Hand-over after the customer visit.

A data-centre operator wants an Open Rack V3 cabinet for liquid-cooled servers, 1,000 a year. Its halls have building water but no treated coolant, and no floor space outside the rows. Each cabinet must therefore run its own server loop (PG25, 20 to 50 °C), separate from the building water.

**It must fit**
- Row: neighbours 800 wide, 1200 deep, 2286 mm high, with a 2 mm joint. Up to 25 mm may stand out at the rear. M8 baying points lie 309.5 and 948 mm from the front, at heights of 135.5, 185.5, 2194.5 and 2244.5 mm.
- Equipment: 48 mm pitch, bay 537.5 to 541 mm wide, 789.6 ± 1 mm from latch to stop.
- Power: 48 V busbar (40 to 60 V), blade 6 mm thick, cover under 36 mm wide, 1400 A in any section. A clip takes 100 N to push on.
- Coolant: UQD04 blind-mate sockets, 470 mm apart. Each pushes back with 60 N, and may shift 0.5 mm from the latches.
- Building water: DN40 clamp ends, DIN 32676, 200 l/min at 18 °C.

**Targets**
- 35 OU free for equipment, 1400 kg in all; 70 kg on one pair of supports, sagging under 1 mm.
- 180 kW removed; 3 l/min at every free OU; loop speed under 1.6 m/s; never above 4 bar; 9 bar proof test.
- Cooling draws 1500 W at most from the busbar.
- One person changes a pump from the front while servers run, handling 10 kg at most.
- Leaks are caught and signalled.
- Lockable front door: opens 90° between neighbours, passes air through 0.7 m², takes a 100 N push at its free edge when open.
- Rolls into place, then stands firm; stable at a 10° tilt; 500 kg at most without equipment.

We are an enclosure maker with sheet, tube, machining, pressing, welding and coating shops, and the usual suppliers of castings, mouldings, extrusions, plating and catalogue parts.

The designer's answer:

## What the servers do to the cabinet

- **Weight:** 1400 kg is 13.7 kN, or 3.4 kN on each of four uprights.
- **Coupling thrust:** with 39 slots in use, 39 × 60 N = 2.3 kN a side pushes the sockets rearward and the latches forward.
- **Flow:** 39 × 3 = 117 l/min. I size for 130 l/min. At 180 kW the coolant then warms by 180 / (130/60 × 1.02 × 3.9) = 21 K.
- **Pump thrust:** a pump that plugs in through two 40 mm noses is pushed out by 2 × π/4 × 40² × 0.35 = 880 N at 3.5 bar. I take 1 kN, with the valve springs.

## Main choices

| Question | Choice | Alternative, and why it loses |
|---|---|---|
| Where the cooling unit sits | Lowest 4 OU | At the top, some 90 kg must be lifted to 2 m, and leaks fall on servers |
| Frame | Welded in a jig | M6 bolts in 6.6 holes allow 0.6 mm a joint; two joints between latch and stop use 1.2 of the 2 mm tolerance band |
| Rear | Open, pipe bends 8 mm proud | An 18 mm door behind the bends stands 26 mm out; 25 is allowed |
| Door pivot | Inside the door's corner | On the door's back face, the front corner swings 7 mm past the cabinet's side, and the joint is only 2 mm |
| Equipment supports | Hooked rails, one screw each | Two screws at each end make 168 screws, not 42 |
| Pumps | Two plug-in drawers | One large pump stops the cooling when changed |
| Manifolds | Rectangular tube | Round tube needs 78 saddle-shaped boss seats |

## Holding latch, stop and socket together

Four 2.5 mm channel uprights form the bay, 540.9 mm apart. The weakest row of a front upright keeps about 335 mm², so 3.4 kN gives about 10 MPa. Its windows can repeat at every half slot.

The coupling thrust matters more. At slot 23 a 40 × 1.5 strip joins front and rear upright on each side: 2.3 kN / 60 mm² = 39 MPa, which stretches its 487 mm free length by 0.09 mm. That slot also takes a reinforcing bar, so it is lost to equipment. With the cooling unit's four, 39 of 44 remain.

A rail is an angle, 42 × 24 × 1.5. At each end a lug stands on a window's edge, a hook holds it to the upright, and a sprung peg stops it lifting. One screw earths it. With 35 kg over 650 mm and I = 18,300 mm⁴, it sags 5FL³/384EI = 0.3 mm.

## Power up the middle

Two copper profiles with a 1 mm film between them form the 6 mm blade. At a bolt hole each keeps 400 mm², so 1400 A is 3.5 A/mm². The bar is split at mid-height into two zones, each fed by its own power shelves. The cooling unit draws on the lower one, so a fault there stops the cooling too. Whether it needs a second feed is for the operator to decide. Plastic guides centre the clips and keep the cover 35 mm wide. A vented steel cage carries all this on three beams.

## Coolant, from drawer to server

Pipes are 48.3 × 2, so 130 l/min runs at 1.4 m/s. Manifolds of 50 × 60 × 4 bring it down to 1.0 m/s. Finished weld bosses take every socket, so nothing is cut after welding.

In the cooling unit, two pumps draw from a reservoir and deliver through strainers into a collector. Warm coolant passes a plate heat exchanger, where a valve throttles the building water. A bypass protects the pumps when few servers are in. Relief valves open at 3.3 bar on the collector and 3.5 bar on each manifold.

Each pump drawer has dry-break plugs. An M8 jack screw draws it 32 mm, further than the 24 mm that the plugs enter. The whole unit is too heavy for rails and slides on two 40 × 50 tubes. An indexing plunger stops it after 350 mm.

## A door that shares its edge with a neighbour

The pins stand 9.5 mm inside the door's edge and 9 mm behind its face. The rounded corner swings to 388.5 + 11.2 = 399.7 mm from the centre, just inside the 400 mm half-width.

A slotted stay stops the door at 100°. A 100 N push at the free edge acts 786 mm from the pins and the stay 106 mm from them, so the stay takes 0.74 kN. A lug 3 mm under the roof keeps the shut door on its 14 mm pins.

## Pieces and processes

| Pieces | Material | Process, and what it asks |
|---|---|---|
| Base pan, cross beams | S235, 3 mm | Laser, brake; the beams' holes near bends drilled afterwards |
| Posts, side members, roof, door | DC01, 1.5 to 2 mm | Laser, brake; tabs locate the posts |
| Uprights | S235, 2.5 mm | Turret punch, brake; one repeated pattern |
| Rails, 42,000 a year | Galvanised DX51D, 1.5 mm | Progressive die; one shape for both sides |
| Grilles, side panels | DC01, 1.5 mm | Turret punch; panels then folded |
| Sills, runners, headers | S235 tube | Saw, drill; square ends |
| Doublers, foot blocks, hinge brackets | S355 plate | Laser, then drill or tap |
| Conductors | Copper | Drawn profile, saw, drill, silver plate; one section |
| Busbar guides; films | PC-ABS V0; PC V0 | Extrude; die-cut |
| Manifolds, tanks, pipes | Stainless 304 | Saw, drill or bend, TIG weld, passivate |
| Drip tray | PVC | Vacuum form; 5° draft, round corners |

Steel welded into the frame is powder coated. Bought parts include pumps, exchanger, valves, couplings, bosses, controller, lock, castors and feet.

## Order of assembly

1. Weld base, uprights, ties, beams, posts, members and roof; coat the frame.
2. Fit castors, feet and busbar.
3. Screw in the welded manifolds from the rear; slide in the drip tray.
4. Hook in the rails, then fit bar and cable trays.
5. Build the cooling unit on the bench, slide it in and turn the coupling levers.
6. Hang door and side panels; fill, vent and pressure test.

## Check against the brief

- **Row:** met. 801 mm over the rivet-nut heads, 2286 high, 8 mm out at the rear, baying points as given.
- **Bay:** met as drawn, at 537.7 mm between the ramps that lead equipment in, 537.9 between rails, 540.9 between uprights and 789.6 latch to stop. Powder coat takes 0.14 mm and leaves under 0.1 at the ramps, so welded and coated frames are to be tested. Welding seldom holds that, so thinner rails and lower ramps have to be designed.
- **Busbar:** blade 6 mm, met; cover 35 mm where clips reach, met, but 49 mm over the six clamping bolts behind them; the customer has to say whether the 36 mm limit also applies there. Temperature at 1400 A, to be tested. A clip's 100 N bends a beam by 100 × 541³ / (48 × 210,000 × 2500) = 0.6 mm, at 27 MPa: met.
- **Sockets:** 470 mm apart, met. Shift under 0.5 mm, to be tested, since the uprights also bend.
- **Building water:** DN40 clamp ends, met. At 180 kW, 200 l/min warms by 180 / (200/60 × 4.18) = 13 K; its pressure drop is still to be worked out.
- **Free slots:** met, 39 OU.
- **1400 kg, and 1 mm sag under 70 kg:** to be tested; the rail calculates at 0.3 mm.
- **180 kW:** to be tested; the exchanger is rated at 200 kW.
- **3 l/min per OU:** to be tested; an even split of 130 l/min gives 3.3.
- **Loop speed:** met with both pumps at 130 l/min, at 1.4 m/s; 148 l/min reaches 1.6, so they need a speed limit too. The 26 mm bypass reaches it at 51 l/min, so its flow with few servers in must be calculated. One pump alone passes 1.6 m/s in its couplings above 77 l/min, so the controller holds a lone pump's speed below that. The settings are to come from a flow test with all 39 OU in use, as no sensor reads the flow. Until the second pump is back, each OU then gets at most 77 / 39 = 2 l/min, and the 30 K from 20 to 50 °C carry off at most 77/60 × 1.02 × 3.9 × 30 = 153 kW. That misses 3 l/min and 180 kW. The operator has to say if servers may throttle meanwhile; if not, the drawers need 40 mm bores and pumps that each deliver 117 l/min alone.
- **4 bar limit:** to be tested; the highest relief setting is 3.5 bar.
- **9 bar proof:** to be tested, with the relief valves and the 6 bar sensor blanked off. The reservoir's flat wall calculates at 0.9 × 95²/12 ÷ (5²/6) = 162 MPa, before its port holes, and its 4 mm end caps at 173 MPa. As 304 yields at about 210 MPa, the stress at the holes has to be known first.
- **Power:** met. 2 × 620 + 25 = 1265 W.
- **Pump change:** 8.2 kg dry, which leaves 1.8 kg for the coolant inside; a full drawer is to be weighed. It needs a hexagon key. How much the servers can do on one pump is to be tested.
- **Leaks:** signalled by two sensors. A drip tray that only fits between the uprights would leave the manifolds' outer faces 8 mm outside it, and the relief valves on them reach 235 + 30 + 12 + 42 = 319 mm from the centre. Behind the uprights the tray therefore has wings, which reach 322 mm. They lie 12 mm above the deck, so that the tray slides in over the main earth studs, which stand 9 mm high, and what drips on them runs down into the tray. Under the valves they are only 40 mm wide, which leaves the nuts of these studs free for a socket from above. The tray holds about 2.3 l, less than one manifold, so catching every leak is missed. It needs a drain, since no tray can hold a leak of building water; the operator has to say where that may lead, and then its bore and route have to be worked out. The model doesn't have the drain yet.
- **Door:** lockable; opens 100°, met; 10 × 289 × 281 mm² = 0.81 m² of air, met. The 100 N push is to be tested; I expect the free edge to give nearly 40 mm.
- **Rolling:** met empty on smooth floors, at 412 / 3 = 137 kg on a castor rated at 600. Fully loaded it is 604 kg, which needs stronger castors. On its castors the cabinet clears the floor by only 8 mm, under the anchor plates. In place, four screw feet lift the castors off the floor.
- **10° tilt:** met. The feet stand 338 mm from the centre, and equipment centred at 1300 mm tips at 14.6°. With only the top seven rail pairs loaded, the common centre rises to about 1500 mm, which tips at 13°.
- **500 kg:** to be weighed; I estimate about 412 kg.

Other trade-offs: removing the whole cooling unit stops the cooling and needs both aisles. The cabinet has no fans, so servers must move their own air.

design.py (build123d, millimetres) builds the pieces and their assembly, and ends with product, the parts list, where each made piece names the folder of its shop programs. Its other words: bodies: what moves as one, the first standing still; joins: how the copies of a body hold; joints: a tree, each at 0 in the pose drawn; after: joints that move first; holds_by: the pair that keeps a setting, or hand, or load; flexible: thin and springy; stops: copies that meet at the end of a range; loops: pins that close a linkage; cables: drawn only; order: each copy with the way it comes from, and how far; show: about six seconds of the product at work; comes_out: pulls right out; along: threaded on before the wire is fixed; prop: only held or worked on; carries: the load of its use; yearly: how many are made in a year; spec: the ratings, loads, sizes and flows of such a product; turn: leaves its place by turning; tools: tool points with their payload. Part 1 of 4:

FILE: design.py
"""Open Rack V3 liquid-cooled cabinet. x runs from front to rear; the right side is -y."""
from math import cos, radians, sin, sqrt, tan

from build123d import *

DEPTH, WIDTH, HEIGHT = 1200, 800, 2286
SIDE, SIDES = WIDTH / 2, (-1, 1)
THIN, SKIN, HEAVY, PLATE, THICK = 1.5, 2, 2.5, 3, 4  # sheet gauges; an inside radius is one thickness
LONG_BEND = 2  # but two on posts, uprights, panels and door
CLEAR = {4: 4.5, 6: 6.6, 8: 9, 10: 11}  # clearance holes
STUD_D, NUT_H, TERMINAL_T, TERMINAL_END = 5, 5, 1.7, (18.25, 0, 2.75)
FRONT, REAR, RIGHT, LEFT, DOWN, UP = (-1, 0, 0), (1, 0, 0), (0, -1, 0), (0, 1, 0), (0, 0, -1), (0, 0, 1)

# Base
BASE_Z, DECK = 50, 97
KEYHOLE_X, KEYHOLE_Z, KEYHOLE_D, KEYHOLE_W, KEYHOLE_RUN = (352, 752), 70, 22, 13, 18
RIVET_NUT_X, RIVET_NUT_Z, RIVET_NUT_HOLE = (81, 400, 800, 1119), 74, 6
TIE_HOLE, TIE_HOLE_D = (570, 68), 9.5
FOOT_X, FOOT_D, FOOT_NECK, FOOT_PITCH = (79, 1157), 32, 35, 1.5
FOOT_Y, FOOT_BLOCK, FOOT_BLOCK_T, FOOT_TOP, FOOT_DRIVE = 338, 40, 15, DECK + 38, (7, 8)
FOOT_LIFT = DECK - PLATE - FOOT_BLOCK_T - FOOT_NECK
CASTOR_REACH, CASTOR_H, CASTOR_TRAIL, CASTOR_PLATE = 107, 59, 18, 3
CASTOR_BOLTS = [(x, y) for x in (-52, 52) for y in (-20, 20)]
WHEEL_D, WHEEL_W, WHEEL_GAP = 50, 34, 6
DOUBLER_W, DOUBLER_T = 60, 10
CROSS_W, CROSS_L = 70, 778
SILL, SILL_Y, VENT_D = (50, 40, 3), 255, 6
SILL_L = FOOT_X[1] - FOOT_X[0] - CROSS_W
ANCHOR_X, ANCHOR_LIP, ANCHOR_SCREWS = (-35, 21), 7, [(-23, -20), (-23, 20)]
ANCHOR_Y, ANCHOR_W, ANCHOR_BLOCK = 250, 64, (57, 60)
RUNNER, RUNNER_X, RUNNER_Y, RUNNER_L, GLIDE = (40, 50, 3), 490, 220, 850, (30, 3)  # they carry the CDU
DRIP_TRAY, DRIP_X, DRIP_DRAFT, DRIP_R = (250, 510, 20), 1052, 5, 15
# One pair of wings lies under the manifolds' outer faces, and a narrower one under the relief valves, beside the main earth studs
DRIP_WINGS, DRIP_WING_Z = [(1067, 70, 536), (1060, 40, 644)], 12  # x, length, width; over the doublers

# Side walls
TAB_UP, TAB_DOWN = 3, 6
TOP = HEIGHT - TAB_UP  # underside of the roof
DOOR_X, POST_X, POST_END = (2, 20), 49, DEPTH - 1
RECESS, SEAT, SEAT_W, POST_RETURN, MEMBER_END = 28, 15.5, 24, 70, 11.5
OPENING_X, MEMBER_H = (193, 971), 103
OPENING_Z = (DECK + MEMBER_H, TOP - MEMBER_H)
FRONT_TABS, REAR_TABS = (110, 104, 20), (1085, 1096, 26)  # x in the base, x in the roof, width
FRONT_HOLES, FRONT_HOLE_D = [(120, z) for z in (137.5, 472, 892, 1402, 1812, 2222)], 9
REAR_ROWS, REAR_HOLE_D = (*range(427, 1964, 384), 2249), 5.5
REAR_HOLES = [(1027, z) for z in (158, 1771, *REAR_ROWS)] + [(1125.5, z) for z in REAR_ROWS]
BAYING_X, BAYING_OFF, BAYING_HOLE = (309.5, 948), (14.5, 64.5), 15.5
TOP_HOLES, TOP_HOLE_D = [(504, 66), (754, 66)], 6
PANEL_X, PANEL_Z = sum(OPENING_X) / 2, sum(OPENING_Z) / 2
OPENING_L, OPENING_H = OPENING_X[1] - OPENING_X[0], OPENING_Z[1] - OPENING_Z[0]
PANEL_GAP, PANEL_DEPTH, PANEL_INSET = 2, 14, 12
PANEL_UPPER, PANEL_LOWER, PANEL_SIDE = (-230, 230), (-266, 282), (-480, 480)
PANEL_SCREWS = ([(x, OPENING_H / 2 - PANEL_INSET) for x in PANEL_UPPER]
                + [(x, PANEL_INSET - OPENING_H / 2) for x in PANEL_LOWER]
                + [(s * (OPENING_L / 2 - PANEL_INSET), z) for s in SIDES for z in PANEL_SIDE])
SUNK_HEAD, SUNK_HOLE, STANDOFF_D, STANDOFF_L = 5.6, 3.4, 4.2, 16
HANGER_X, HANGER_SLOT, HANGER_DROP, HANGER_BARB = (-300, 300), (PLATE + 1.5, 12), 20, 1.2
CABLE_OPENING = (300, 50, 15)

# Equipment bay, to Open Rack: 48 pitch, 537.5 to 541 wide at rails and uprights, 789.6 from latch to stop
OU, SLOTS, BAY_W, BAY_Z, LATCH_X = 48, 44, 537.9, 148, 150
GEAR_W, GEAR_GAP, STOP_X = 537, 3.3, LATCH_X + 789.6
CDU_SLOTS, BAR_SLOT = 4, 23
SLOT_Z = {n: BAY_Z + (n - 0.5) * OU for n in range(1, SLOTS + 1)}  # the middle of each slot
FREE_SLOTS = [n for n in SLOT_Z if n > CDU_SLOTS and n != BAR_SLOT]
RAIL_SLOTS = [1, *range(CDU_SLOTS + 1, BAR_SLOT, 2), *range(BAR_SLOT + 1, SLOTS + 1, 2)]  # the first pair only guides the CDU
HEADER, HEADER_X, HEADER_L = (60, 20, 2), (156, 890), 756
FRONT_UPRIGHT, REAR_UPRIGHT, UPRIGHT_FLANGE = (136, 294), (781, 1021.5), 36
UPRIGHT_L = TOP - HEADER[1] - DECK
UPRIGHT_Z, WEB_Y, FIXING_Y = DECK + UPRIGHT_L / 2, BAY_W / 2 + THIN, 291
ROWS = [n * OU for n in range(-SLOTS // 2, SLOTS // 2 + 1)]
HALF_ROWS = [z + s * OU / 4 for z in ROWS for s in SIDES]
LATCH_WINDOW, STOP_TAB, COLLAR_H = (14, 18), (20, 10.5), 1.5
RAIL_X, RAIL_L, RAIL_H, RAIL_LEDGE, RAIL_PILOT = 545, 718, 42, 24, 6
RAMP_L, RAMP_W, RAMP_H, RAMP_TIP = 15, 20, THIN + 0.1, RAIL_X - RAIL_L / 2 - 2  # leads the gear past a rail's front end
RAIL_WINDOW_X, RAIL_WINDOW, PEG_X, PEG_Z, PEG_WINDOW_X, PEG_WINDOW = 335, (32, 14), 287, 0.75 * OU, 294, (24, 6.5)
LUG_X, LUG_W, LUG_L, WINDOW_EDGE = 325, 8, 5, PEG_Z - RAIL_WINDOW[1] / 2  # the lug stands on the window's edge and takes the load
HOOK_X, HOOK_W, HOOK_L, HOOK_H, HOOK_ROOT, RAIL_LIFT = 341, 16, 11, THIN + HEAVY + 0.4, WINDOW_EDGE + 5.3, 5
PEG_D, PEG_H, FINGER_X, FINGER_W, FINGER_SLIT, FINGER_NOTCH = 5, 0.8, (225, 295), 14, 3, 10
BOND_X, BOND_HEAD, BOND_HOLE = 313, 6.4, 4.4  # one screw earths a rail and draws it tight; it finds a thread in whole slots only
BAR_L, BAR_H, BAR_DEPTH, SIDE_TIE_L = 610, 40, 20, 558
TRAY_SLOTS, TRAY_L, TRAY_DEPTH, TRAY_Y, TRAY_SCREW = (14, 34), 17 * OU, 36, (278, 309, 366), 8 * OU

# Door
DOOR_W, DOOR_Z = WIDTH - 4, (DECK + 2.5, TOP + SKIN)
DOOR_H, DOOR_MID, DOOR_SWING = DOOR_Z[1] - DOOR_Z[0], sum(DOOR_Z) / 2, 100
MESH_AF, MESH_PITCH, MESH_COUNT, GRILLE_WINDOW, GRILLE_LAP = 18, 21, (17, 17), (316, 368), 12
GRILLE_SPOTS = [(s * 172, n * 400) for s in SIDES for n in range(-2, 3)]
STILE_Y, STILE_W, LOCK_STILE_W = DOOR_W / 2 - THIN, 30, 35
STILE_L, STILE_LEG = DOOR_H - 8, DOOR_X[1] - DOOR_X[0] - THIN
SPARE_SCREW_Z = (211, 1177, 2221)
# The pivot lies in the door's own corner, so that the door opens within the cabinet's width
HINGE_X, HINGE_Y, HINGE_Z = sum(DOOR_X) / 2, DOOR_W / 2 - 9.5, (174, 1140, 2184)
HINGE_EYE, HINGE_R, HINGE_ROOT, HINGE_NOTCH, HINGE_STILE_Y = 8.5, 6.5, 28, (6, 25), 344
DOOR_RAIL_Y = (LOCK_STILE_W - STILE_Y, HINGE_STILE_Y)  # from stile to stile
PIN_D, PIN_L, PIN_COLLAR, PIN_COLLAR_H, PIN_TIP, PIN_SEAT = 8, 14, 12, 3, 1.5, 8.2
DOOR_LUG, DOOR_LUG_HOLE, ANTI_LIFT_Y, ANTI_LIFT_GAP = (30, 18), 22, 357, 3
STAY_W, STAY_PIN, STAY_BLOCK, STAY_Z = 20, 8, (30, 30, 8), DOOR_Z[0] + THIN + THICK
STAY_PIVOT, STAY_POST = Vector(DOOR_X[1] + DOOR_LUG_HOLE, 258, STAY_Z), Vector(45, 190, STAY_Z)
STAY_ARM = STAY_PIVOT - Vector(HINGE_X, HINGE_Y, STAY_Z)
STAY_SHUT = STAY_POST - STAY_PIVOT
STAY_OPEN = STAY_SHUT + STAY_ARM - STAY_ARM.rotate(Axis.Z, -DOOR_SWING)
LOCK_Z, LOCK_H, LOCK_DEPTH = 1293.5, 73, 14
LOCK_Y, LOCK_HOLE, LOCK_SCREW, CAM_X, CAM_T, CAM_L = -384, 13.5, 30, 9, 3, 22
KEEPER_H, KEEPER_W, KEEPER_STUD, KEEPER_SLOT = 92, 24, 35, 44

# Earthing, on bare metal
DOOR_EARTH, CDU_EARTH, PANEL_EARTH_Z = (335, 150), (-180, 30), 280
DECK_EARTHS = [(32, 335, -90), (760, CDU_EARTH[0], 0), (PANEL_X, -355, 0), (PANEL_X, 355, 180)]  # x, y, turn
MAIN_EARTH = [(1100 + s * 15.9 / 2, -286) for s in SIDES]  # for the site's two-hole lug, 5/8 in

# Busbar, to Open Rack 48 V: blade 6 thick in a cover under 36 wide
BUSBAR_X, BEAM, BEAM_L = REAR_UPRIGHT[1] - THIN, (10, 30), 2 * (WEB_Y + UPRIGHT_FLANGE)
BEAM_Z = (140, SLOT_Z[BAR_SLOT], TOP - BEAM[1] / 2)
BUSBAR_Z, BUSBAR_L, CAGE_L = (BEAM_Z[0] + BEAM_Z[2]) / 2, SLOTS * OU, 2154
BLADE_T, BLADE_TIP, SEPARATOR_T, COPPER_Y, CAGE_Y, CAGE_SCREW_Y = 6, -63, 1, 13, 16, 30
CAGE_W, LINER_W = 2 * CAGE_SCREW_Y + 20, 2 * CAGE_Y - 2
CAGE_SCREW_Z = [s * (z - BUSBAR_Z) for z in BEAM_Z[1:] for s in SIDES]
ZONE_L, ZONE_GAP = BUSBAR_L / 2, 10  # two power zones, each fed by its own shelves
ZONE_BOLTS, SLEEVE_HOLE, SLEEVE_L = [(-29, z) for z in (-450, 0, 450)], 8.2, 30
GUIDE_HOLES = (10.5, SLEEVE_HOLE, 10.5)  # the plastic grows from its middle as it warms
BUSBAR_BOLTS = [(x, s * ZONE_L / 2 + z) for s in SIDES for x, z in ZONE_BOLTS]
CONDUCTOR = [(-2.5, SEPARATOR_T / 2), (-2.5, COPPER_Y), (-37, COPPER_Y), (-39, BLADE_T / 2),
             (BLADE_TIP + 4, BLADE_T / 2), (BLADE_TIP, 1.3), (BLADE_TIP, SEPARATOR_T / 2)]
GUIDE = [(-20, COPPER_Y), (-20, CAGE_Y), (-66, CAGE_Y), (-72, CAGE_Y + THIN), (-75, CAGE_Y + THIN), (-75, CAGE_Y), (-67, COPPER_Y)]

# Coolant pipes
PIPE_D, PIPE_WALL, PIPE_HOLE, BEND_R = 48.3, 2, 48.5, 75
BEND_TIP, BEND_Z, BEND_TILT = 1208, {-1: 296, 1: 344}, {-1: 0, 1: 40}  # supply on the right, return on the left
BEND_X = BEND_TIP - PIPE_D / 2 - BEND_R
BEND_RUN, BEND_RISE = [{s: BEND_R * part(radians(BEND_TILT[s])) for s in SIDES} for part in (cos, sin)]
# Ports are bought weld bosses: 9/16-18 UNF to ISO 11926, and G 1 1/4 to ISO 1179
PORT_D, PORT_PITCH, PORT_L, PORT_CONE = 14.29, 1.411, 10, (15.7, 2.5, 12)  # the O-ring's seat: across, deep, degrees
G114, G2, G_PITCH, G114_L, G2_L = 41.9, 59.6, 2.309, 16, 20  # to ISO 228
BOSS_D, BOSS_H, BOSS_HOLE, BIG_BOSS_D, BIG_BOSS_H = 25, 12, 20, 52, 15
# Manifolds
MANIFOLD, MANIFOLD_X, MANIFOLD_Y, MANIFOLD_FOOT, MANIFOLD_TOP = (50, 60, 4), 1067, 235, {-1: 260, 1: 335}, 2252
MANIFOLD_FACE, RELIEF_Z = MANIFOLD_X - MANIFOLD[0] / 2 - BOSS_H, SLOT_Z[CDU_SLOTS + 1]
YOKE_SLOTS, YOKE_Y, YOKE_L, YOKE_DROP, YOKE_HOLE = range(7, SLOTS, 6), 305, 107, 16, 7.6
SOCKET_L, UQD04_PLUG, UQD04_BORE, UQD04_COLLAR, UQD04_SEAT = 42, 11.07, 11.14, 15.4, 29.4
# Each feed bend ends in a bellows and a coupling that meets the CDU with its valves shut
COUPLING_L, COUPLING_NOSE, COUPLING_ENTRY, COUPLING_REACH, LOCKING_SLEEVE, BELLOWS_L = 80, 56, 25, 45, (38, 72), 57
SECONDARY = [(s * (MANIFOLD_Y - 2 * BEND_RUN[s]), BEND_Z[s] - BEND_RISE[s]) for s in SIDES]
PRIMARY, FERRULE_L = [(110, 200), (210, 200)], 100

# Coolant distribution unit (CDU), 4OU, measured from its front lower edge
CDU_X, CDU_Z, CDU_H = FRONT_UPRIGHT[0], DECK + RUNNER[1] + GLIDE[1], CDU_SLOTS * OU - GEAR_GAP
CDU_W, CDU_WALL_H, CDU_LIP, CLINCH_HOLE = GEAR_W - 0.5, 183, 18, 5.4
CDU_L = STOP_X - 2 - THICK - CDU_X
BELLOWS_X = CDU_X + CDU_L + THICK + COUPLING_REACH - COUPLING_ENTRY + COUPLING_L
BEND_START, BEND_END = MANIFOLD_X + MANIFOLD[0] / 2 - MANIFOLD[2], BELLOWS_X + BELLOWS_L
CDU_PORTS, CDU_PORT_HOLE, NOZZLE_D, GASKET = [(y, z - CDU_Z) for y, z in SECONDARY + PRIMARY], 62, 68, (56, 46, 4)
G2_DEPTH = G2_L - THICK + 0.8 * GASKET[2]  # squeezes the gasket by a fifth
LID_SCREWS = [(CDU_L / 2 + x, s * (CDU_W / 2 - 10)) for x in (-360, 0, 360) for s in SIDES]
THUMB_Z, THUMB_HOLE, THUMB_REACH = SLOT_Z[3] - CDU_Z, 10, 9
CLIP_Z, CLIP_SCREW, CLIP_HOLE = SLOT_Z[2] - CDU_Z, 23, 29
CLIP_GAP, CONTACT_T, CONTACT_PRELOAD = 9, 0.5, 0.3
CDU_TRAVEL, PLUNGER_X, PLUNGER_Z, PLUNGER_SLOT = 350, 139, SLOT_Z[3], 8  # to the safety stop, with its weight still on the runners
PLUNGER_D, PLUNGER_PITCH, PLUNGER_PIN, PLUNGER_STROKE = 8, 0.75, 5, 5
PLUNGER_SEATS = [(PLUNGER_X, s * (PLUNGER_Z - UPRIGHT_Z)) for s in SIDES]
HANDLE_D, HANDLE_SPAN, HANDLE_REACH, HANDLE_R, HANDLE_Y = 10, 110, 45, 20, 255
SCREEN, SCREEN_DEPTH, SCREEN_Y, SCREEN_SCREW, LEAD_Y, LEAD_Z = (150, 100), 70, 137, 85, 48, 168
FUSE, FUSE_SCREW = (15, 140), 38  # high on the rear wall
# Two pump drawers, each with its strainer, are changed from the front while the other runs
PUMP, PUMP_L, PUMP_Z, PUMP_PITCH, PUMP_PLAY, DRAWER_Y = (100, 164), 220, 94, 140, (1.4, 1), -114
PUMP_Y, PUMP_SCREWS = [DRAWER_Y + s * PUMP_PITCH / 2 for s in SIDES], [(a * 40, b * 70) for a in SIDES for b in SIDES]
INLET_Z, OUTLET_Z, POWER_PLUG, POWER_D, POWER_HOLE = 62, CDU_PORTS[0][1], (33, 10), 14, 20.5
GUIDE_H, BULKHEAD_X, BULKHEAD_W, BULKHEAD_PASS = 80, PUMP_L + 1, 264, 62
PLUG_COLLAR, PLUG_NOSE, PLUG_ENTRY, PUMP_SOCKET_L, STRAINER_D, STRAINER_L = 21, 40, 24, 45, 56, 200
JACK, JACK_HOLE, JACK_PITCH, JACK_REACH, JACK_DRAW, JACK_EAR = (PUMP_PITCH / 2, 18), 12, 1.25, 38, 32, (12, 50)
RESERVOIR, COLLECTOR, TANK_L, TANK_LAP, TANK_FOOT, TANK_STUD = (100, 100, 5), MANIFOLD, 210, 4, 30, 20
TANK_FRONT = PUMP_L - THICK + PLUG_COLLAR + PUMP_SOCKET_L + BIG_BOSS_H
RESERVOIR_X, COLLECTOR_X = TANK_FRONT + RESERVOIR[0] / 2, TANK_FRONT + STRAINER_L + COLLECTOR[0] / 2
TANK_STUD_X, OUTLET_X, WELD_SOCKET_L = (TANK_FRONT + 8, COLLECTOR_X + 12), COLLECTOR_X + COLLECTOR[0] / 2 - COLLECTOR[2], 40
OUTLET_L = CDU_L - WELD_SOCKET_L - OUTLET_X
# Ports of the tanks: face, y, and height or depth from the face's middle
BIG_PORTS = {RESERVOIR: [*[(FRONT, y - DRAWER_Y, 0) for y in PUMP_Y], (UP, 0, 16)],  # pumps, bypass
             COLLECTOR: [*[(FRONT, y - DRAWER_Y, 0) for y in PUMP_Y], (FRONT, 0, 0)]}
SMALL_PORTS = {RESERVOIR: [(REAR, -52, 0), (REAR, 52, 0), (UP, -23, -28), (FRONT, 0, -30)],  # vessels, vent, fill
               COLLECTOR: [(REAR, -76, 0), (REAR, -36, -11), (REAR, 79, -11)]}  # sensor, relief, drain
OUTLET_PORT = (REAR, CDU_PORTS[0][0] - DRAWER_Y, 0)
EXCHANGER, EXCHANGER_X, EXCHANGER_Y, VALVE_L = (430, 170, 174), 440, 160, 128
EXCHANGER_STUDS = [(EXCHANGER_X + a * (EXCHANGER[0] / 2 + 12), y) for a, y in ((-1, 100), (-1, 220), (1, 165))]
HOSE_Y, HOSE, HOSE_CLAMP, STUB_L = (DRAWER_Y + TANK_L / 2 + THICK + 2, EXCHANGER_Y - EXCHANGER[1] / 2 - 2), (58, 48), (59, 57, 12), 32
CDU_STUDS = [(x, DRAWER_Y + s * (TANK_L / 2 + TANK_STUD)) for s in SIDES for x in TANK_STUD_X] + EXCHANGER_STUDS
FITTING_D, FITTING_PITCH, FILL_PORT, FILL_HOLE = 16, 1.5, (DRAWER_Y, 32), 22
DRAIN_PORT, RELIEF_PORT, SIGNAL_PORT, WEEP, WEEP_Y = (-70, 32), (-225, 32), (-130, 32), (20, 8), -30
SHELF_SLOT, SERVER_SLOT, SERVER_SHOW = 21, 15, 360

CUT = Mode.SUBTRACT
ON, UNDER = (Align.CENTER, Align.CENTER, Align.MIN), (Align.CENTER, Align.CENTER, Align.MAX)


# Features that many pieces share

def folded(t, *corners, inside=1):
    """Section of a sheet with square bends: the corners of one face, with the metal on their left."""
    points = [Vector(c) for c in corners]
    runs = [(b - a).normalized() for a, b in zip(points, points[1:])]
    left = [Vector(-run.Y, run.X) * t for run in runs]
    far = [p + a + b for p, a, b in zip(points, [Vector(), *left], [*left, Vector()])]
    with BuildSketch() as section:
        Polygon(*points, *reversed(far), align=None)
        for a, b, *pair in zip(runs, runs[1:], points[1:], far[1:]):
            outer, inner = pair if a.cross(b).Z > 0 else reversed(pair)
            fillet(section.vertices().sort_by_distance(inner)[0], inside * t)
            fillet(section.vertices().sort_by_distance(outer)[0], (inside + 1) * t)
    return section.sketch

def pan(length, width, depth, t, inside=1):
    """A tray with its outer face on z = 0 and four flanges, open at the corners."""
    with BuildPart() as p:
        for plane, span, run in ((Plane.XZ, length, width), (Plane.YZ, width, length)):
            with BuildSketch(plane):
                add(folded(t, (-span / 2, depth), (-span / 2, 0), (span / 2, 0), (span / 2, depth), inside=inside))
            extrude(amount=run / 2 - (inside + 1) * t, both=True)
    return p.part


def tube(size, length, plane):
    """A length of rectangular tube, centred on the plane."""
    w, h, wall = size
    with BuildPart() as p:
        with BuildSketch(plane):
            RectangleRounded(w, h, 1.5 * wall)
            RectangleRounded(w - 2 * wall, h - 2 * wall, 0.5 * wall, mode=CUT)
        extrude(amount=length / 2, both=True)
    return p.part


def holes(plane, spots, d, depth):
    with Locations(plane), Locations(*spots):
        Hole(d / 2, depth)


def windows(plane, spots, w, h, depth):
    with Locations(plane), Locations(*spots):
        Box(w, h, 2 * depth, mode=CUT)


def turned(*profile):
    """Revolves a half section of (radius, z) points."""
    with BuildSketch(Plane.XZ) as half:
        Polygon(*profile, align=None)
    revolve(half.sketch, Axis.Z)

def collars(places, d):
    """Tapped collars drawn out of an upright or a stile."""
    with Locations(*places):
        Cylinder((d + HEAVY) / 2, HEAVY + COLLAR_H, align=ON)
        Hole(d / 2, HEAVY + COLLAR_H)


def at(x, y, z, facing):
    """Stands a part's z axis along a direction."""
    return Plane((x, y, z), x_dir=(0, 1, 0) if facing[0] else (1, 0, 0), z_dir=facing).location


def hexagon(across_flats, z0, z1, mode=Mode.ADD):
    with BuildSketch(Plane.XY.offset(z0)) as outline:
        RegularPolygon(across_flats / 2, 6, major_radius=False)
    extrude(outline.sketch, amount=z1 - z0, mode=mode)


# Base

CORNERS = [(x, s * FOOT_Y, turn) for x, turn in zip(FOOT_X, (0, 180)) for s in SIDES]
CORNER_PLACES = [Pos(x, y) * Rot(Z=turn) for x, y, turn in CORNERS]  # +x leads from foot to castor
CASTOR_PLACES = [place * Pos(CASTOR_REACH, 0) for place in CORNER_PLACES]
CASTOR_SCREWS = [place * Pos(*bolt) for place in CASTOR_PLACES for bolt in CASTOR_BOLTS]


def make_base_pan():
    h = DECK - BASE_Z
    with BuildPart() as p:
        with Locations(Pos(DEPTH / 2, 0) * Rot(X=180)):
            add(pan(DEPTH, WIDTH, h, PLATE))
        with Locations(*[(DEPTH / 2, s * (SIDE - PLATE / 2), -h) for s in SIDES]):  # the sides cover the corners
            Box(DEPTH, PLATE, h - 3 * PLATE, align=ON)
        for x, _, w in (FRONT_TABS, REAR_TABS):
            windows(Plane.XY, [(x, s * SIDE) for s in SIDES], w + 0.4, 4 * PLATE + 1, TAB_DOWN + 0.5)
        side = Plane.XZ.shift_origin((0, 0, -DECK))
        with BuildSketch(side):
            with Locations(*[(x, KEYHOLE_Z) for x in KEYHOLE_X]):
                Circle(KEYHOLE_D / 2)
                SlotCenterPoint((KEYHOLE_RUN / 2, 0), (KEYHOLE_RUN, 0), KEYHOLE_W)
        extrude(amount=SIDE, both=True, mode=CUT)
        holes(side, [TIE_HOLE], TIE_HOLE_D, SIDE)
        holes(side, [(x, RIVET_NUT_Z) for x in RIVET_NUT_X], RIVET_NUT_HOLE, SIDE)
        holes(Plane.XY, CORNER_PLACES, CLEAR[10], PLATE)
        holes(Plane.XY, CASTOR_SCREWS, CLEAR[8], PLATE)
        holes(Plane.XY, MAIN_EARTH + [(x, y) for x, y, _ in DECK_EARTHS], STUD_D, PLATE)
    return p.part


ANCHOR_HOLES = [(x, s * ANCHOR_Y + y) for s in SIDES for x, y in ANCHOR_SCREWS]


def make_cross_beam():
    h = DECK - PLATE - BASE_Z
    with BuildPart() as p:
        with BuildSketch(Plane.XZ):
            add(folded(PLATE, (-CROSS_W / 2, h), (-CROSS_W / 2, 0), (CROSS_W / 2, 0), (CROSS_W / 2, h)))
        extrude(amount=CROSS_L / 2, both=True)
        holes(Plane.XY, [(0, s * FOOT_Y) for s in SIDES], FOOT_D + 4, PLATE)
        holes(Plane.XY, [(0, s * ANCHOR_Y) for s in SIDES], CLEAR[10], PLATE)
        holes(Plane.XY, ANCHOR_HOLES, CLEAR[6], PLATE)
    return p.part


def make_sill():
    with BuildPart() as p:
        add(tube(SILL, SILL_L, Plane.YZ))
        holes(Plane.XY.offset(-SILL[1] / 2), [(0, 0)], VENT_D, SILL[2])
    return p.part


def make_doubler():
    with BuildPart() as p:
        with BuildSketch():
            with Locations((CASTOR_REACH / 2 + 25, 0)):
                RectangleRounded(CASTOR_REACH + 86, DOUBLER_W, 5)
        extrude(amount=DOUBLER_T)
        holes(Plane.XY, [(0, 0)], CLEAR[10], DOUBLER_T)
        holes(Plane.XY, [(CASTOR_REACH + x, y) for x, y in CASTOR_BOLTS], 8, DOUBLER_T)
    return p.part


def tapped_block(length, width, t, d):
    with BuildPart() as p:
        with BuildSketch():
            RectangleRounded(length, width, 3)
        extrude(amount=t)
        Hole(d / 2)
    return p.part


def make_foot_block():
    """Under the deck, it holds the foot's stem as low as the foot's travel allows."""
    return tapped_block(FOOT_BLOCK, FOOT_BLOCK, FOOT_BLOCK_T, 10)


RUNNER_HOLE = (FRONT_HOLES[0][0] - RUNNER_X, FRONT_HOLES[0][1] - DECK - RUNNER[1] / 2)


def make_runner():
    """Its hole lies in line with the lowest holes of the front posts, which run right through the cabinet."""
    with BuildPart() as p:
        add(tube(RUNNER, RUNNER_L, Plane.YZ))
        holes(Plane.XZ, [RUNNER_HOLE], FRONT_HOLE_D, RUNNER[0])
    return p.part


def drip_form(grow, height, size=DRIP_TRAY):
    """The room in the drip tray or its wings, grown by a thickness."""
    with BuildPart() as p:
        with BuildSketch(Plane.XY.offset(SKIN - grow)):
            RectangleRounded(size[0] + 2 * grow, size[1] + 2 * grow, DRIP_R + grow)
        extrude(amount=height - SKIN + grow, taper=-DRIP_DRAFT)
        fillet(p.edges().group_by(Axis.Z)[0], 4 + grow)
    return p.part


def make_drip_tray():
    """Behind the uprights its wings reach out under the relief valves, and drain into it."""
    with BuildPart() as p:
        for grow, mode in ((SKIN, Mode.ADD), (0, CUT)):
            add(drip_form(grow, DRIP_TRAY[2]), mode=mode)
            for x, *size in DRIP_WINGS:
                with Locations((x - DRIP_X, 0, DRIP_WING_Z)):
                    add(drip_form(grow, DRIP_TRAY[2] - DRIP_WING_Z, size), mode=mode)
    return p.part


def make_anchor_block():
    """Takes the M10 bolt that holds the cabinet on its pallet, and the screws of the anchor plate."""
    with BuildPart() as p:
        add(tapped_block(*ANCHOR_BLOCK, DOUBLER_T, 10))
        holes(Plane.XY, ANCHOR_SCREWS, 6, DOUBLER_T)
    return p.part


def make_anchor_plate():
    """Its lip finds the pallet's batten."""
    with BuildPart() as p:
        with BuildSketch(Plane.XZ):
            add(folded(SKIN, (ANCHOR_X[1], -ANCHOR_LIP), (ANCHOR_X[1], 0), (ANCHOR_X[0], 0)))
        extrude(amount=ANCHOR_W / 2, both=True)
        holes(Plane.XY, ANCHOR_SCREWS, CLEAR[6], SKIN)
        holes(Plane.XY, [(0, 0)], CLEAR[10], SKIN)
    return p.part


# Side walls and roof. A right-hand piece has its outer face on y = 0; a left-hand one is its mirror image.

POST_STANDOFFS = [[(x, PANEL_Z + z - DECK) for z in PANEL_SIDE] for x in (OPENING_X[0] + PANEL_INSET, OPENING_X[1] - PANEL_INSET)]


def post(corners, tabs, spots, d, standoffs):
    face = Plane.XZ.shift_origin((0, 0, -DECK))
    with BuildPart() as p:
        with BuildSketch():
            add(folded(SKIN, *corners, inside=LONG_BEND))
        extrude(amount=TOP - DECK)
        with Locations((tabs[0], SKIN / 2, 0)):
            Box(tabs[2], SKIN, TAB_DOWN, align=UNDER)
        with Locations((tabs[1], SKIN / 2, TOP - DECK)):
            Box(tabs[2], SKIN, TAB_UP, align=ON)
        holes(face, spots, d, SKIN)
        holes(Plane.XZ.offset(-SEAT), standoffs, STANDOFF_D, SKIN)
    return p.part


def front_post():
    x = OPENING_X[0]
    corners = (DOOR_X[1], RECESS), (POST_X, RECESS), (POST_X, 0), (x, 0), (x, SEAT), (x + SEAT_W, SEAT)
    return post(corners, FRONT_TABS, FRONT_HOLES, FRONT_HOLE_D, POST_STANDOFFS[0])


def make_right_front_post():
    with BuildPart() as p:
        add(front_post())
        wall = Plane.XZ.offset(-RECESS).shift_origin((DOOR_X[1], RECESS, LOCK_Z - DECK))
        windows(wall, [(0, 0)], 2 * LOCK_DEPTH, KEEPER_SLOT, SKIN)  # passes the lock's cam
        holes(wall, [(KEEPER_W / 2, s * KEEPER_STUD) for s in SIDES], STUD_D, SKIN)
    return p.part


def make_left_front_post():
    return mirror(front_post(), Plane.XZ)


def make_right_rear_post():
    x = OPENING_X[1]
    corners = (x - SEAT_W, SEAT), (x, SEAT), (x, 0), (POST_END, 0), (POST_END, POST_RETURN), (POST_END - 18, POST_RETURN)
    return post(corners, REAR_TABS, REAR_HOLES, REAR_HOLE_D, POST_STANDOFFS[1])


def make_left_rear_post():
    return mirror(make_right_rear_post(), Plane.XZ)


BAYING_SPOTS = [(x - PANEL_X, -off) for x in BAYING_X for off in BAYING_OFF]


def side_member(standoffs, spots=(), hangers=()):
    """Lies under z = 0, the edge that it shares with the side panel."""
    x = OPENING_L / 2
    with BuildPart() as p:
        with BuildSketch(Plane.YZ):
            add(folded(SKIN, (SEAT, SEAT_W), (SEAT, 0), (0, 0), (0, -MEMBER_H), (SIDE - HEADER_L / 2, -MEMBER_H)))
        extrude(amount=x - 2 * SKIN, both=True)
        with BuildSketch(Plane.XY.offset(-2 * SKIN)):  # end flanges, welded to the posts
            add(folded(SKIN, (-x, MEMBER_END), (-x, 0), (x, 0), (x, MEMBER_END)))
        extrude(amount=4 * SKIN - MEMBER_H)
        windows(Plane.XY, [(s * x, 2 * SEAT) for s in SIDES], 2 * SEAT_W + 2, 38, MEMBER_H)  # clears the posts
        holes(Plane.XZ, BAYING_SPOTS, BAYING_HOLE, SKIN)
        holes(Plane.XZ.offset(-SEAT), [(along, PANEL_INSET) for along in standoffs], STANDOFF_D, SKIN)
        for along, off in spots:
            holes(Plane.XZ, [(along - PANEL_X, -off)], TOP_HOLE_D, SKIN)
        for along in hangers:
            windows(Plane.XZ.offset(-SEAT), [(along, HANGER_DROP - HANGER_SLOT[1] / 2)], *HANGER_SLOT, SKIN)
    return p.part


def make_right_lower_member():
    return side_member(PANEL_LOWER)


def make_left_lower_member():
    return mirror(side_member([-x for x in PANEL_LOWER]), Plane.XZ)


def make_right_upper_member():
    return mirror(side_member(PANEL_UPPER, TOP_HOLES, HANGER_X), Plane.XY)


def make_left_upper_member():
    return mirror(make_right_upper_member(), Plane.XZ)


def make_side_panel():
    with BuildPart() as p:
        with Locations(Rot(X=-90)):
            add(pan(OPENING_L - 2 * PANEL_GAP, OPENING_H - 2 * PANEL_GAP, PANEL_DEPTH, THIN, LONG_BEND))
        with Locations(Plane.XZ), Locations(*PANEL_SCREWS):
            CounterSinkHole(SUNK_HOLE / 2, SUNK_HEAD / 2, THIN, 90)
    return p.part


def make_panel_hanger():
    """Hangs a side panel at the height of its screws; z = 0 is the edge of the upper member's slot."""
    top, bend, barb, nose = HANGER_DROP - PANEL_GAP - THIN, (LONG_BEND + 1) * THIN, SEAT + SKIN + 1, 8
    with BuildPart() as p:
        with BuildSketch(Plane.YZ):
            Polygon((THIN, -50), (THIN + 4, -50), (PANEL_DEPTH - 2, 0), (barb, 0), (barb, -HANGER_BARB), (barb + 3, -HANGER_BARB),
                    (barb + 9, nose / 2), (barb + 9, nose), (PANEL_DEPTH, nose), (PANEL_DEPTH, top), (bend, top),
                    (THIN, top - bend + THIN), align=None)
        extrude(amount=PLATE / 2, both=True)
    return p.part


def make_roof():
    front, flange_w = DOOR_X[1] + 3, WIDTH - 2 * POST_RETURN - 4
    with BuildPart() as p:
        with BuildSketch(Plane.XZ):
            add(folded(SKIN, (POST_END, -20), (POST_END, SKIN), (front, SKIN), (front, -20)))
        extrude(amount=flange_w / 2, both=True)
        with BuildSketch():
            with Locations((POST_X, 0)):
                Rectangle(POST_END - POST_X, WIDTH, align=(Align.MIN, Align.CENTER))
            with Locations((front + 3 * SKIN, 0)):
                Rectangle(POST_X, WIDTH - 2 * RECESS, align=(Align.MIN, Align.CENTER))
            with Locations((POST_END, 0)):  # bend relief
                Rectangle(6 * SKIN, flange_w + 2 * SKIN, mode=CUT)
            for _, x, w in (FRONT_TABS, REAR_TABS):
                with Locations(*[(x, s * SIDE) for s in SIDES]):
                    Rectangle(w + 0.4, 2 * SKIN + 0.4, mode=CUT)
        extrude(amount=SKIN)
        with BuildSketch():  # openings for cables, and to reach the vents
            with Locations(*[(PANEL_X, s * FOOT_Y) for s in SIDES]):
                RectangleRounded(*CABLE_OPENING)
            with Locations(*[(MANIFOLD_X + 35, s * MANIFOLD_Y) for s in SIDES]):
                RectangleRounded(110, 130, 15)
        extrude(amount=SKIN, mode=CUT)
    return p.part


def make_header():
    return tube(HEADER, HEADER_L, Plane.XZ)


# Equipment bay. Turned over or end for end, each piece serves the other side.

def upright(span, end):
    """A channel with tapped M6 collars in its front flange (end -1) or its rear one (end 1)."""
    w = span[1] - span[0]
    with BuildPart() as p:
        with BuildSketch():
            add(folded(HEAVY, (w, -UPRIGHT_FLANGE), (w, 0), (0, 0), (0, -UPRIGHT_FLANGE), inside=LONG_BEND))
        extrude(amount=UPRIGHT_L / 2, both=True)
        collars([Plane((w * (end > 0), WEB_Y - FIXING_Y, z), z_dir=(-end, 0, 0)) for z in ROWS], 6)
    return p.part


def rail_seats(span, end):
    x = RAIL_X - span[0]
    windows(Plane.XZ, [(x + end * PEG_WINDOW_X, z) for z in HALF_ROWS], *PEG_WINDOW, HEAVY)
    windows(Plane.XZ, [(x + end * RAIL_WINDOW_X, z) for z in HALF_ROWS], *RAIL_WINDOW, HEAVY)


RAMP_ROOT, BOND_SEAT = RAMP_TIP - RAMP_L - FRONT_UPRIGHT[0], RAIL_X - BOND_X - FRONT_UPRIGHT[0]


def make_front_upright():
    x = LATCH_X + LATCH_WINDOW[0] / 2 - FRONT_UPRIGHT[0]
    with BuildPart() as p:
        add(upright(FRONT_UPRIGHT, -1))
        rail_seats(FRONT_UPRIGHT, -1)
        windows(Plane.XZ, [(x, z) for z in HALF_ROWS], *LATCH_WINDOW, HEAVY)
        collars([Plane.XZ * Pos(*seat) for seat in PLUNGER_SEATS], PLUNGER_D)
        collars([Plane.XZ * Pos(BOND_SEAT, z) for z in ROWS], 4)
        windows(Plane.XZ, [(RAMP_ROOT + RAMP_L / 2, z) for z in ROWS], RAMP_L, RAMP_W, HEAVY)
        with BuildSketch(*[Plane((RAMP_ROOT, 0, z)) for z in ROWS]):  # lanced ramps
            Polygon((0, 0), (0, -HEAVY), (RAMP_L, RAMP_H - HEAVY), (RAMP_L, RAMP_H), align=None)
        extrude(amount=RAMP_W / 2, both=True)
    return p.part


STOP_ROOT = STOP_X + HEAVY / 2 - REAR_UPRIGHT[0]


def make_rear_upright():
    w, length = STOP_TAB
    with BuildPart() as p:
        add(upright(REAR_UPRIGHT, 1))
        windows(Plane.XZ, [(STOP_ROOT + length / 2, z) for z in ROWS], length, w, HEAVY)
        with Locations(*[(STOP_ROOT, -HEAVY, z) for z in ROWS]):  # lanced stops
            Box(HEAVY, length + HEAVY / 2, w, align=(Align.CENTER, Align.MIN, Align.CENTER))
        rail_seats(REAR_UPRIGHT, 1)
    return p.part


FINGER_Z = RAIL_H - FINGER_W
FINGER_CUT = [(FINGER_X[0], FINGER_Z - FINGER_SLIT), (FINGER_X[1] + FINGER_NOTCH, FINGER_Z - FINGER_SLIT),
              (FINGER_X[1] + FINGER_NOTCH, RAIL_H), (FINGER_X[1], RAIL_H), (FINGER_X[1], FINGER_Z), (FINGER_X[0], FINGER_Z)]


def make_rail():
    """At each end a lug carries it, a hook holds it to the upright, and a peg on a spring finger keeps it from lifting.
    The notch at a finger's tip lies over the peg's window, so that a driver gets behind the finger."""
    upper, lower = [HOOK_ROOT - s * THIN / 2 * tan(radians(22.5)) for s in SIDES]
    tip = HOOK_ROOT - HOOK_L + HOOK_H * (sqrt(2) - 1)
    with BuildPart() as p:
        with BuildSketch(Plane.YZ):
            add(folded(THIN, (0, RAIL_H), (0, 0), (RAIL_LEDGE, 0)))
        extrude(amount=RAIL_L / 2, both=True)
        windows(Plane.XZ, [(s * HOOK_X, HOOK_ROOT - HOOK_L / 2) for s in SIDES], HOOK_W, HOOK_L, THIN)
        with BuildSketch(*[Plane.YZ.offset(s * HOOK_X) for s in SIDES]):
            Polygon((THIN, upper), (0, upper), (-HOOK_H, upper - HOOK_H), (-HOOK_H, tip), (THIN - HOOK_H, tip),
                    (THIN - HOOK_H, lower - HOOK_H), (THIN, lower), align=None)
        extrude(amount=HOOK_W / 2, both=True)
        windows(Plane.XZ, [(s * (LUG_X - LUG_L / 2), WINDOW_EDGE + LUG_W / 2) for s in SIDES], LUG_L, LUG_W, THIN)
        with Locations(*[(s * LUG_X, THIN, WINDOW_EDGE) for s in SIDES]):
            Box(THIN, LUG_L + THIN / 2, LUG_W, align=(Align.CENTER, Align.MAX, Align.MIN))
        with BuildSketch(Plane.XZ):
            Polygon(*FINGER_CUT, align=None)
            mirror(about=Plane.YZ)
        extrude(amount=-THIN, mode=CUT)
        pegs = [(s * PEG_X, PEG_Z) for s in SIDES]
        with Locations(Plane.XZ), Locations(*pegs):
            Cylinder(PEG_D / 2, PEG_H, align=ON)
        holes(Plane.XZ.offset(-THIN), pegs, PEG_D, PEG_H)
        holes(Plane.XZ, [(0, RAIL_H / 2)], RAIL_PILOT, THIN)
        with Locations(*[at(s * BOND_X, THIN, OU / 2, LEFT) for s in SIDES]):
            CounterSinkHole(BOND_HOLE / 2, BOND_HEAD / 2, THIN, 90)
    return p.part


def make_reinforcing_bar():
    with BuildPart() as p:
        with BuildSketch(Plane.XZ):
            add(folded(HEAVY, (-BAR_DEPTH, -BAR_H / 2), (0, -BAR_H / 2), (0, BAR_H / 2), (-BAR_DEPTH, BAR_H / 2)))
        extrude(amount=BAR_L / 2, both=True)
        holes(Plane.YZ, [(s * FIXING_Y, 0) for s in SIDES], CLEAR[6], HEAVY)
    return p.part


def make_side_tie():
    """Laps both uprights of one side in the bar's slot, and holds them together against the thrust of the servers' couplings."""
    with BuildPart() as p:
        Box(SIDE_TIE_L, THIN, BAR_H, align=(Align.CENTER, Align.MIN, Align.CENTER))
    return p.part


def make_cable_tray():
    a, b, c = [FIXING_Y - y for y in TRAY_Y]
    with BuildPart() as p:
        with BuildSketch():
            add(folded(THIN, (0, c), (TRAY_DEPTH, c), (TRAY_DEPTH, b), (0, b), (0, a)))
        extrude(amount=TRAY_L / 2, both=True)
        holes(Plane.YZ, [(0, s * TRAY_SCREW) for s in SIDES], CLEAR[6], THIN)
        with Locations(Plane.YZ.offset(TRAY_DEPTH)), Locations(((b + c) / 2, 0)), GridLocations(20, 2 * OU, 2, 8):
            Box(6, 20, 2 * THIN, mode=CUT)  # for cable ties
    return p.part

# Door

def make_door():
    with BuildPart() as p:
        add(pan(DOOR_W, DOOR_H, DOOR_X[1] - DOOR_X[0], THIN, LONG_BEND))
        with BuildSketch():
            with Locations(*GRILLE_SPOTS):
                RectangleRounded(*GRILLE_WINDOW, 4)
        extrude(amount=THIN, mode=CUT)
        holes(Plane.XY, [(LOCK_Y, LOCK_Z - DOOR_MID)], LOCK_HOLE, THIN)
        holes(Plane.XY, [(DOOR_EARTH[0], DOOR_EARTH[1] - DOOR_MID)], STUD_D, THIN)
        w, h = HINGE_NOTCH
        windows(Plane.XY, [(DOOR_W / 2, z - h / 2 - DOOR_MID) for z in HINGE_Z], 2 * w, h, DOOR_X[1])
    return p.part


def make_grille():
    across, up = MESH_COUNT
    outline = Wire.make_rect(*[side + 2 * GRILLE_LAP for side in GRILLE_WINDOW])
    cell = RegularPolygon(MESH_AF / 2, 6, major_radius=False).wire()
    cells = [Pos((i - across / 2 + 0.5) * MESH_PITCH * sin(radians(60)), (j - up / 2 + 0.25 + i % 2 / 2) * MESH_PITCH) * cell
             for i in range(across) for j in range(up)]
    with BuildPart() as p:
        extrude(Face(outline, cells), amount=THIN, dir=UP, clean=False)
    return p.part


LOCK_SPOT = (STILE_Y + LOCK_Y, LOCK_Z - DOOR_MID)
# The three screws along the lock's edge are spare fixings, and hold nothing here
LOCK_TAPS = [(LOCK_SPOT[0], z - DOOR_MID) for z in (LOCK_Z - LOCK_SCREW, LOCK_Z + LOCK_SCREW, *SPARE_SCREW_Z)]


def door_angle(length, *corners):
    with BuildPart() as p:
        with BuildSketch():
            add(folded(HEAVY, *corners))
        extrude(amount=length / 2, both=True)
    return p.part


def make_hinge_stile():
    return door_angle(STILE_L, (-STILE_LEG, 0), (0, 0), (0, STILE_W))


def make_door_rail():
    """Closes the door's top or bottom edge into a box."""
    return door_angle(DOOR_RAIL_Y[1] - DOOR_RAIL_Y[0], (0, 0), (0, STILE_W), (-STILE_LEG, STILE_W))


def make_lock_stile():
    """Closes the door's free edge into a box, which keeps the door from twisting."""
    with BuildPart() as p:
        add(door_angle(STILE_L, (0, 0), (0, LOCK_STILE_W), (-STILE_LEG, LOCK_STILE_W)))
        collars([Plane((0, y, z), z_dir=FRONT) for y, z in LOCK_TAPS], 4)
        holes(Plane.YZ, [LOCK_SPOT], LOCK_HOLE, HEAVY)
    return p.part


def make_door_bracket():
    """Fills the door's corner, from its flange to the hinge stile."""
    with BuildPart() as p:
        with BuildSketch() as outline:
            with Locations((DOOR_X[0] + THIN - HINGE_X, STILE_Y - HINGE_Y)):
                Rectangle(DOOR_X[1] - DOOR_X[0] - THIN, STILE_Y - HINGE_STILE_Y - STILE_W, align=(Align.MIN, Align.MAX))
            chamfer(outline.vertices().group_by(Axis.X)[0].sort_by(Axis.Y)[-1], LONG_BEND * THIN)
        extrude(amount=THICK)
        Hole(HINGE_EYE / 2)
    return p.part


def make_post_bracket():
    """Reaches from the corner of the post's recess through a notch in the door."""
    step, wall, bend = POST_X - HINGE_X, SIDE - RECESS - HINGE_Y, LONG_BEND * SKIN
    with BuildPart() as p:
        with BuildSketch():
            Polygon((0, -HINGE_R), (HINGE_ROOT - HINGE_X, wall), (step - bend, wall), (step, wall + bend), (step, 0), (0, HINGE_R), align=None)
            Circle(HINGE_R)
        extrude(amount=-THICK)
        Hole(PIN_SEAT / 2)
    return p.part


def make_door_lug():
    """The lower one carries the stay. The upper one lies under the roof, so that the shut door can't be lifted off."""
    with BuildPart() as p:
        with BuildSketch():
            RectangleRounded(*DOOR_LUG, 2, align=(Align.MIN, Align.CENTER))
        extrude(amount=-THICK)
        holes(Plane.XY, [(DOOR_LUG_HOLE, 0)], 6, THICK)
    return p.part


def make_stay_block():
    return tapped_block(*STAY_BLOCK, 6)


def make_door_stay():
    """The end of its slot stops the open door."""
    play, start, end = 0.2, STAY_SHUT.length - 5, STAY_OPEN.length
    with BuildPart() as p:
        with BuildSketch():
            SlotCenterPoint((end / 2 + 2, 0), (0, 0), STAY_W)
            SlotCenterPoint(((start + end - play) / 2, 0), (start, 0), STAY_PIN + 2 * play, mode=CUT)
        extrude(amount=PLATE)
        Hole(STAY_PIN / 2 + play)
    return p.part


def make_hinge_pin():
    with BuildPart() as p:
        Cylinder(PIN_D / 2, PIN_L, align=ON)
        chamfer(p.edges().sort_by(Axis.Z)[-1], PIN_TIP)
        Cylinder(PIN_COLLAR / 2, PIN_COLLAR_H, align=UNDER)
        Cylinder(PIN_D / 2, PIN_COLLAR_H + THICK, align=UNDER)
    return p.part


def make_keeper():
    with BuildPart() as p:
        with BuildSketch(Plane.XZ):
            with Locations((KEEPER_W / 2, 0)):
                RectangleRounded(KEEPER_W, KEEPER_H, 3)
            with Locations((CAM_X - 0.2, 0)):
                Rectangle(CAM_T + 2, KEEPER_SLOT, align=(Align.MIN, Align.CENTER), mode=CUT)
        extrude(amount=-SKIN)
        holes(Plane.XZ, [(KEEPER_W / 2, s * KEEPER_STUD) for s in SIDES], CLEAR[6], SKIN)  # room to set it to the cam
    return p.part


# Busbar, with x = 0 on the face of its back

def make_busbar_beam():
    with BuildPart() as p:
        Box(BEAM[0], BEAM_L, BEAM[1])
        holes(Plane.YZ, [(s * CAGE_SCREW_Y, 0) for s in SIDES], 4, BEAM[0])
    return p.part


def busbar_strip(outline, length, sizes=3 * [SLEEVE_HOLE]):
    with BuildPart() as p:
        with BuildSketch():
            Polygon(*outline, align=None)
        extrude(amount=length / 2, both=True)
        for spot, d in zip(ZONE_BOLTS, sizes):
            holes(Plane.XZ, [spot], d, CAGE_Y + THIN)
    return p.part


def make_conductor():
    return busbar_strip(CONDUCTOR, ZONE_L - ZONE_GAP)


def make_busbar_guide():
    return busbar_strip(GUIDE, ZONE_L - ZONE_GAP, GUIDE_HOLES)


def make_separator():
    y, nose = SEPARATOR_T / 2, BLADE_TIP - 2
    return busbar_strip([(-1, -y), (-1, y), (nose, y), (nose, -y)], ZONE_L)


def make_busbar_cage():
    with BuildPart() as p:
        with BuildSketch():
            add(folded(THIN, (BLADE_TIP - 2, CAGE_Y), (0, CAGE_Y), (0, CAGE_W / 2)))
        extrude(amount=CAGE_L / 2, both=True)
        windows(Plane.XZ.offset(-CAGE_Y), [(-13.5, z) for z in HALF_ROWS[1:-1]], 10, 20, THIN)
        holes(Plane.XZ.offset(-CAGE_Y), BUSBAR_BOLTS, CLEAR[4], THIN)
        holes(Plane.YZ, [(CAGE_SCREW_Y, z) for z in CAGE_SCREW_Z], CLEAR[4] + 1, THIN)
    return p.part


def make_busbar_back():
    """Closes the cage toward the rear aisle."""
    with BuildPart() as p:
        Box(THIN, CAGE_W, CAGE_L, align=(Align.MIN, Align.CENTER, Align.CENTER))
        holes(Plane.YZ, [(s * CAGE_SCREW_Y, z) for s in SIDES for z in set(CAGE_SCREW_Z)], CLEAR[4] + 1, THIN)
    return p.part


def make_busbar_liner():
    with BuildPart() as p:
        Box(SEPARATOR_T, LINER_W, ZONE_L, align=(Align.MAX, Align.CENTER, Align.CENTER))
    return p.part


# Manifolds and pipes

def manifold_ports(side):
    """The sockets' seats, the relief valve's and the feed, with z from the floor."""
    w, h, _ = MANIFOLD
    return ([(at(-w / 2, 0, SLOT_Z[n], FRONT), BOSS_HOLE) for n in FREE_SLOTS] + [(at(0, side * h / 2, RELIEF_Z, (0, side, 0)), BOSS_HOLE)]
            + [(at(w / 2, 0, BEND_Z[side] + BEND_RISE[side], REAR), PIPE_HOLE)])


def ported(body, ports, wall):
    with BuildPart() as p:
        add(body)
        for size in {d for _, d in ports}:
            with Locations(*[seat for seat, d in ports if d == size]):
                Hole(size / 2, 2 * wall)
    return p.part


def manifold(side):
    foot = MANIFOLD_FOOT[side]
    return ported(tube(MANIFOLD, MANIFOLD_TOP - foot, Plane.XY.offset((foot + MANIFOLD_TOP) / 2)), manifold_ports(side), MANIFOLD[2])


def make_supply_manifold():
    return manifold(-1)


def make_return_manifold():
    return manifold(1)


def make_manifold_cap():
    with BuildPart() as p:
        with BuildSketch():
            RectangleRounded(*MANIFOLD[:2], 1.5 * MANIFOLD[2])
        extrude(amount=THICK)
        Hole(BOSS_HOLE / 2)
    return p.part


def make_manifold_yoke():
    """Welded round both manifolds, so that the thrust of their sockets pulls its arms straight."""
    with BuildPart() as p:
        with BuildSketch(Plane.XZ):
            add(folded(PLATE, (0, 12), (0, -YOKE_DROP), (YOKE_L, -YOKE_DROP)))
        extrude(amount=YOKE_Y, both=True)
        with BuildSketch():
            RectangleRounded(2 * (MANIFOLD_X - REAR_UPRIGHT[1]) + MANIFOLD[0], 2 * MANIFOLD_Y + MANIFOLD[1], MANIFOLD[2])
        extrude(amount=YOKE_DROP, both=True, mode=CUT)
        holes(Plane.YZ, [(s * FIXING_Y, 0) for s in SIDES], YOKE_HOLE, PLATE)
    return p.part


def make_feed_bend():
    with BuildPart() as p:
        with BuildLine():
            Line((BEND_START - BEND_X, -BEND_R), (0, -BEND_R))
            CenterArc((0, 0), BEND_R, -90, 180)
            Line((0, BEND_R), (BEND_END - BEND_X, BEND_R))
        with BuildSketch(Plane((BEND_START - BEND_X, -BEND_R), z_dir=(1, 0, 0))):
            Circle(PIPE_D / 2)
            Circle(PIPE_D / 2 - PIPE_WALL, mode=CUT)
        sweep()
    return p.part


def make_outlet_pipe():
    return make_sleeve(PIPE_D, PIPE_D - 2 * PIPE_WALL, OUTLET_L)


def make_hose_stub():
    return make_sleeve(PIPE_D, PIPE_D - 2 * PIPE_WALL, STUB_L)


# CDU

SCREEN_SCREWS = [(SCREEN_Y + s * SCREEN_SCREW, CDU_H / 2) for s in SIDES]
CLIP_SCREWS = [(s * CLIP_SCREW, CLIP_Z) for s in SIDES]
FUSE_SCREWS = [(FUSE[0] + s * FUSE_SCREW, FUSE[1]) for s in SIDES]
JACK_NUTS = [(y + JACK[0], PUMP_Z + JACK[1]) for y in PUMP_Y]
POWER_SOCKETS = [(y + POWER_PLUG[0], PUMP_Z + POWER_PLUG[1]) for y in PUMP_Y]
BAY_WIDTH, BAY_HEIGHT = [size + play for size, play in zip(PUMP, PUMP_PLAY)]
BAY_FLOOR = PUMP_Z - PUMP[1] / 2
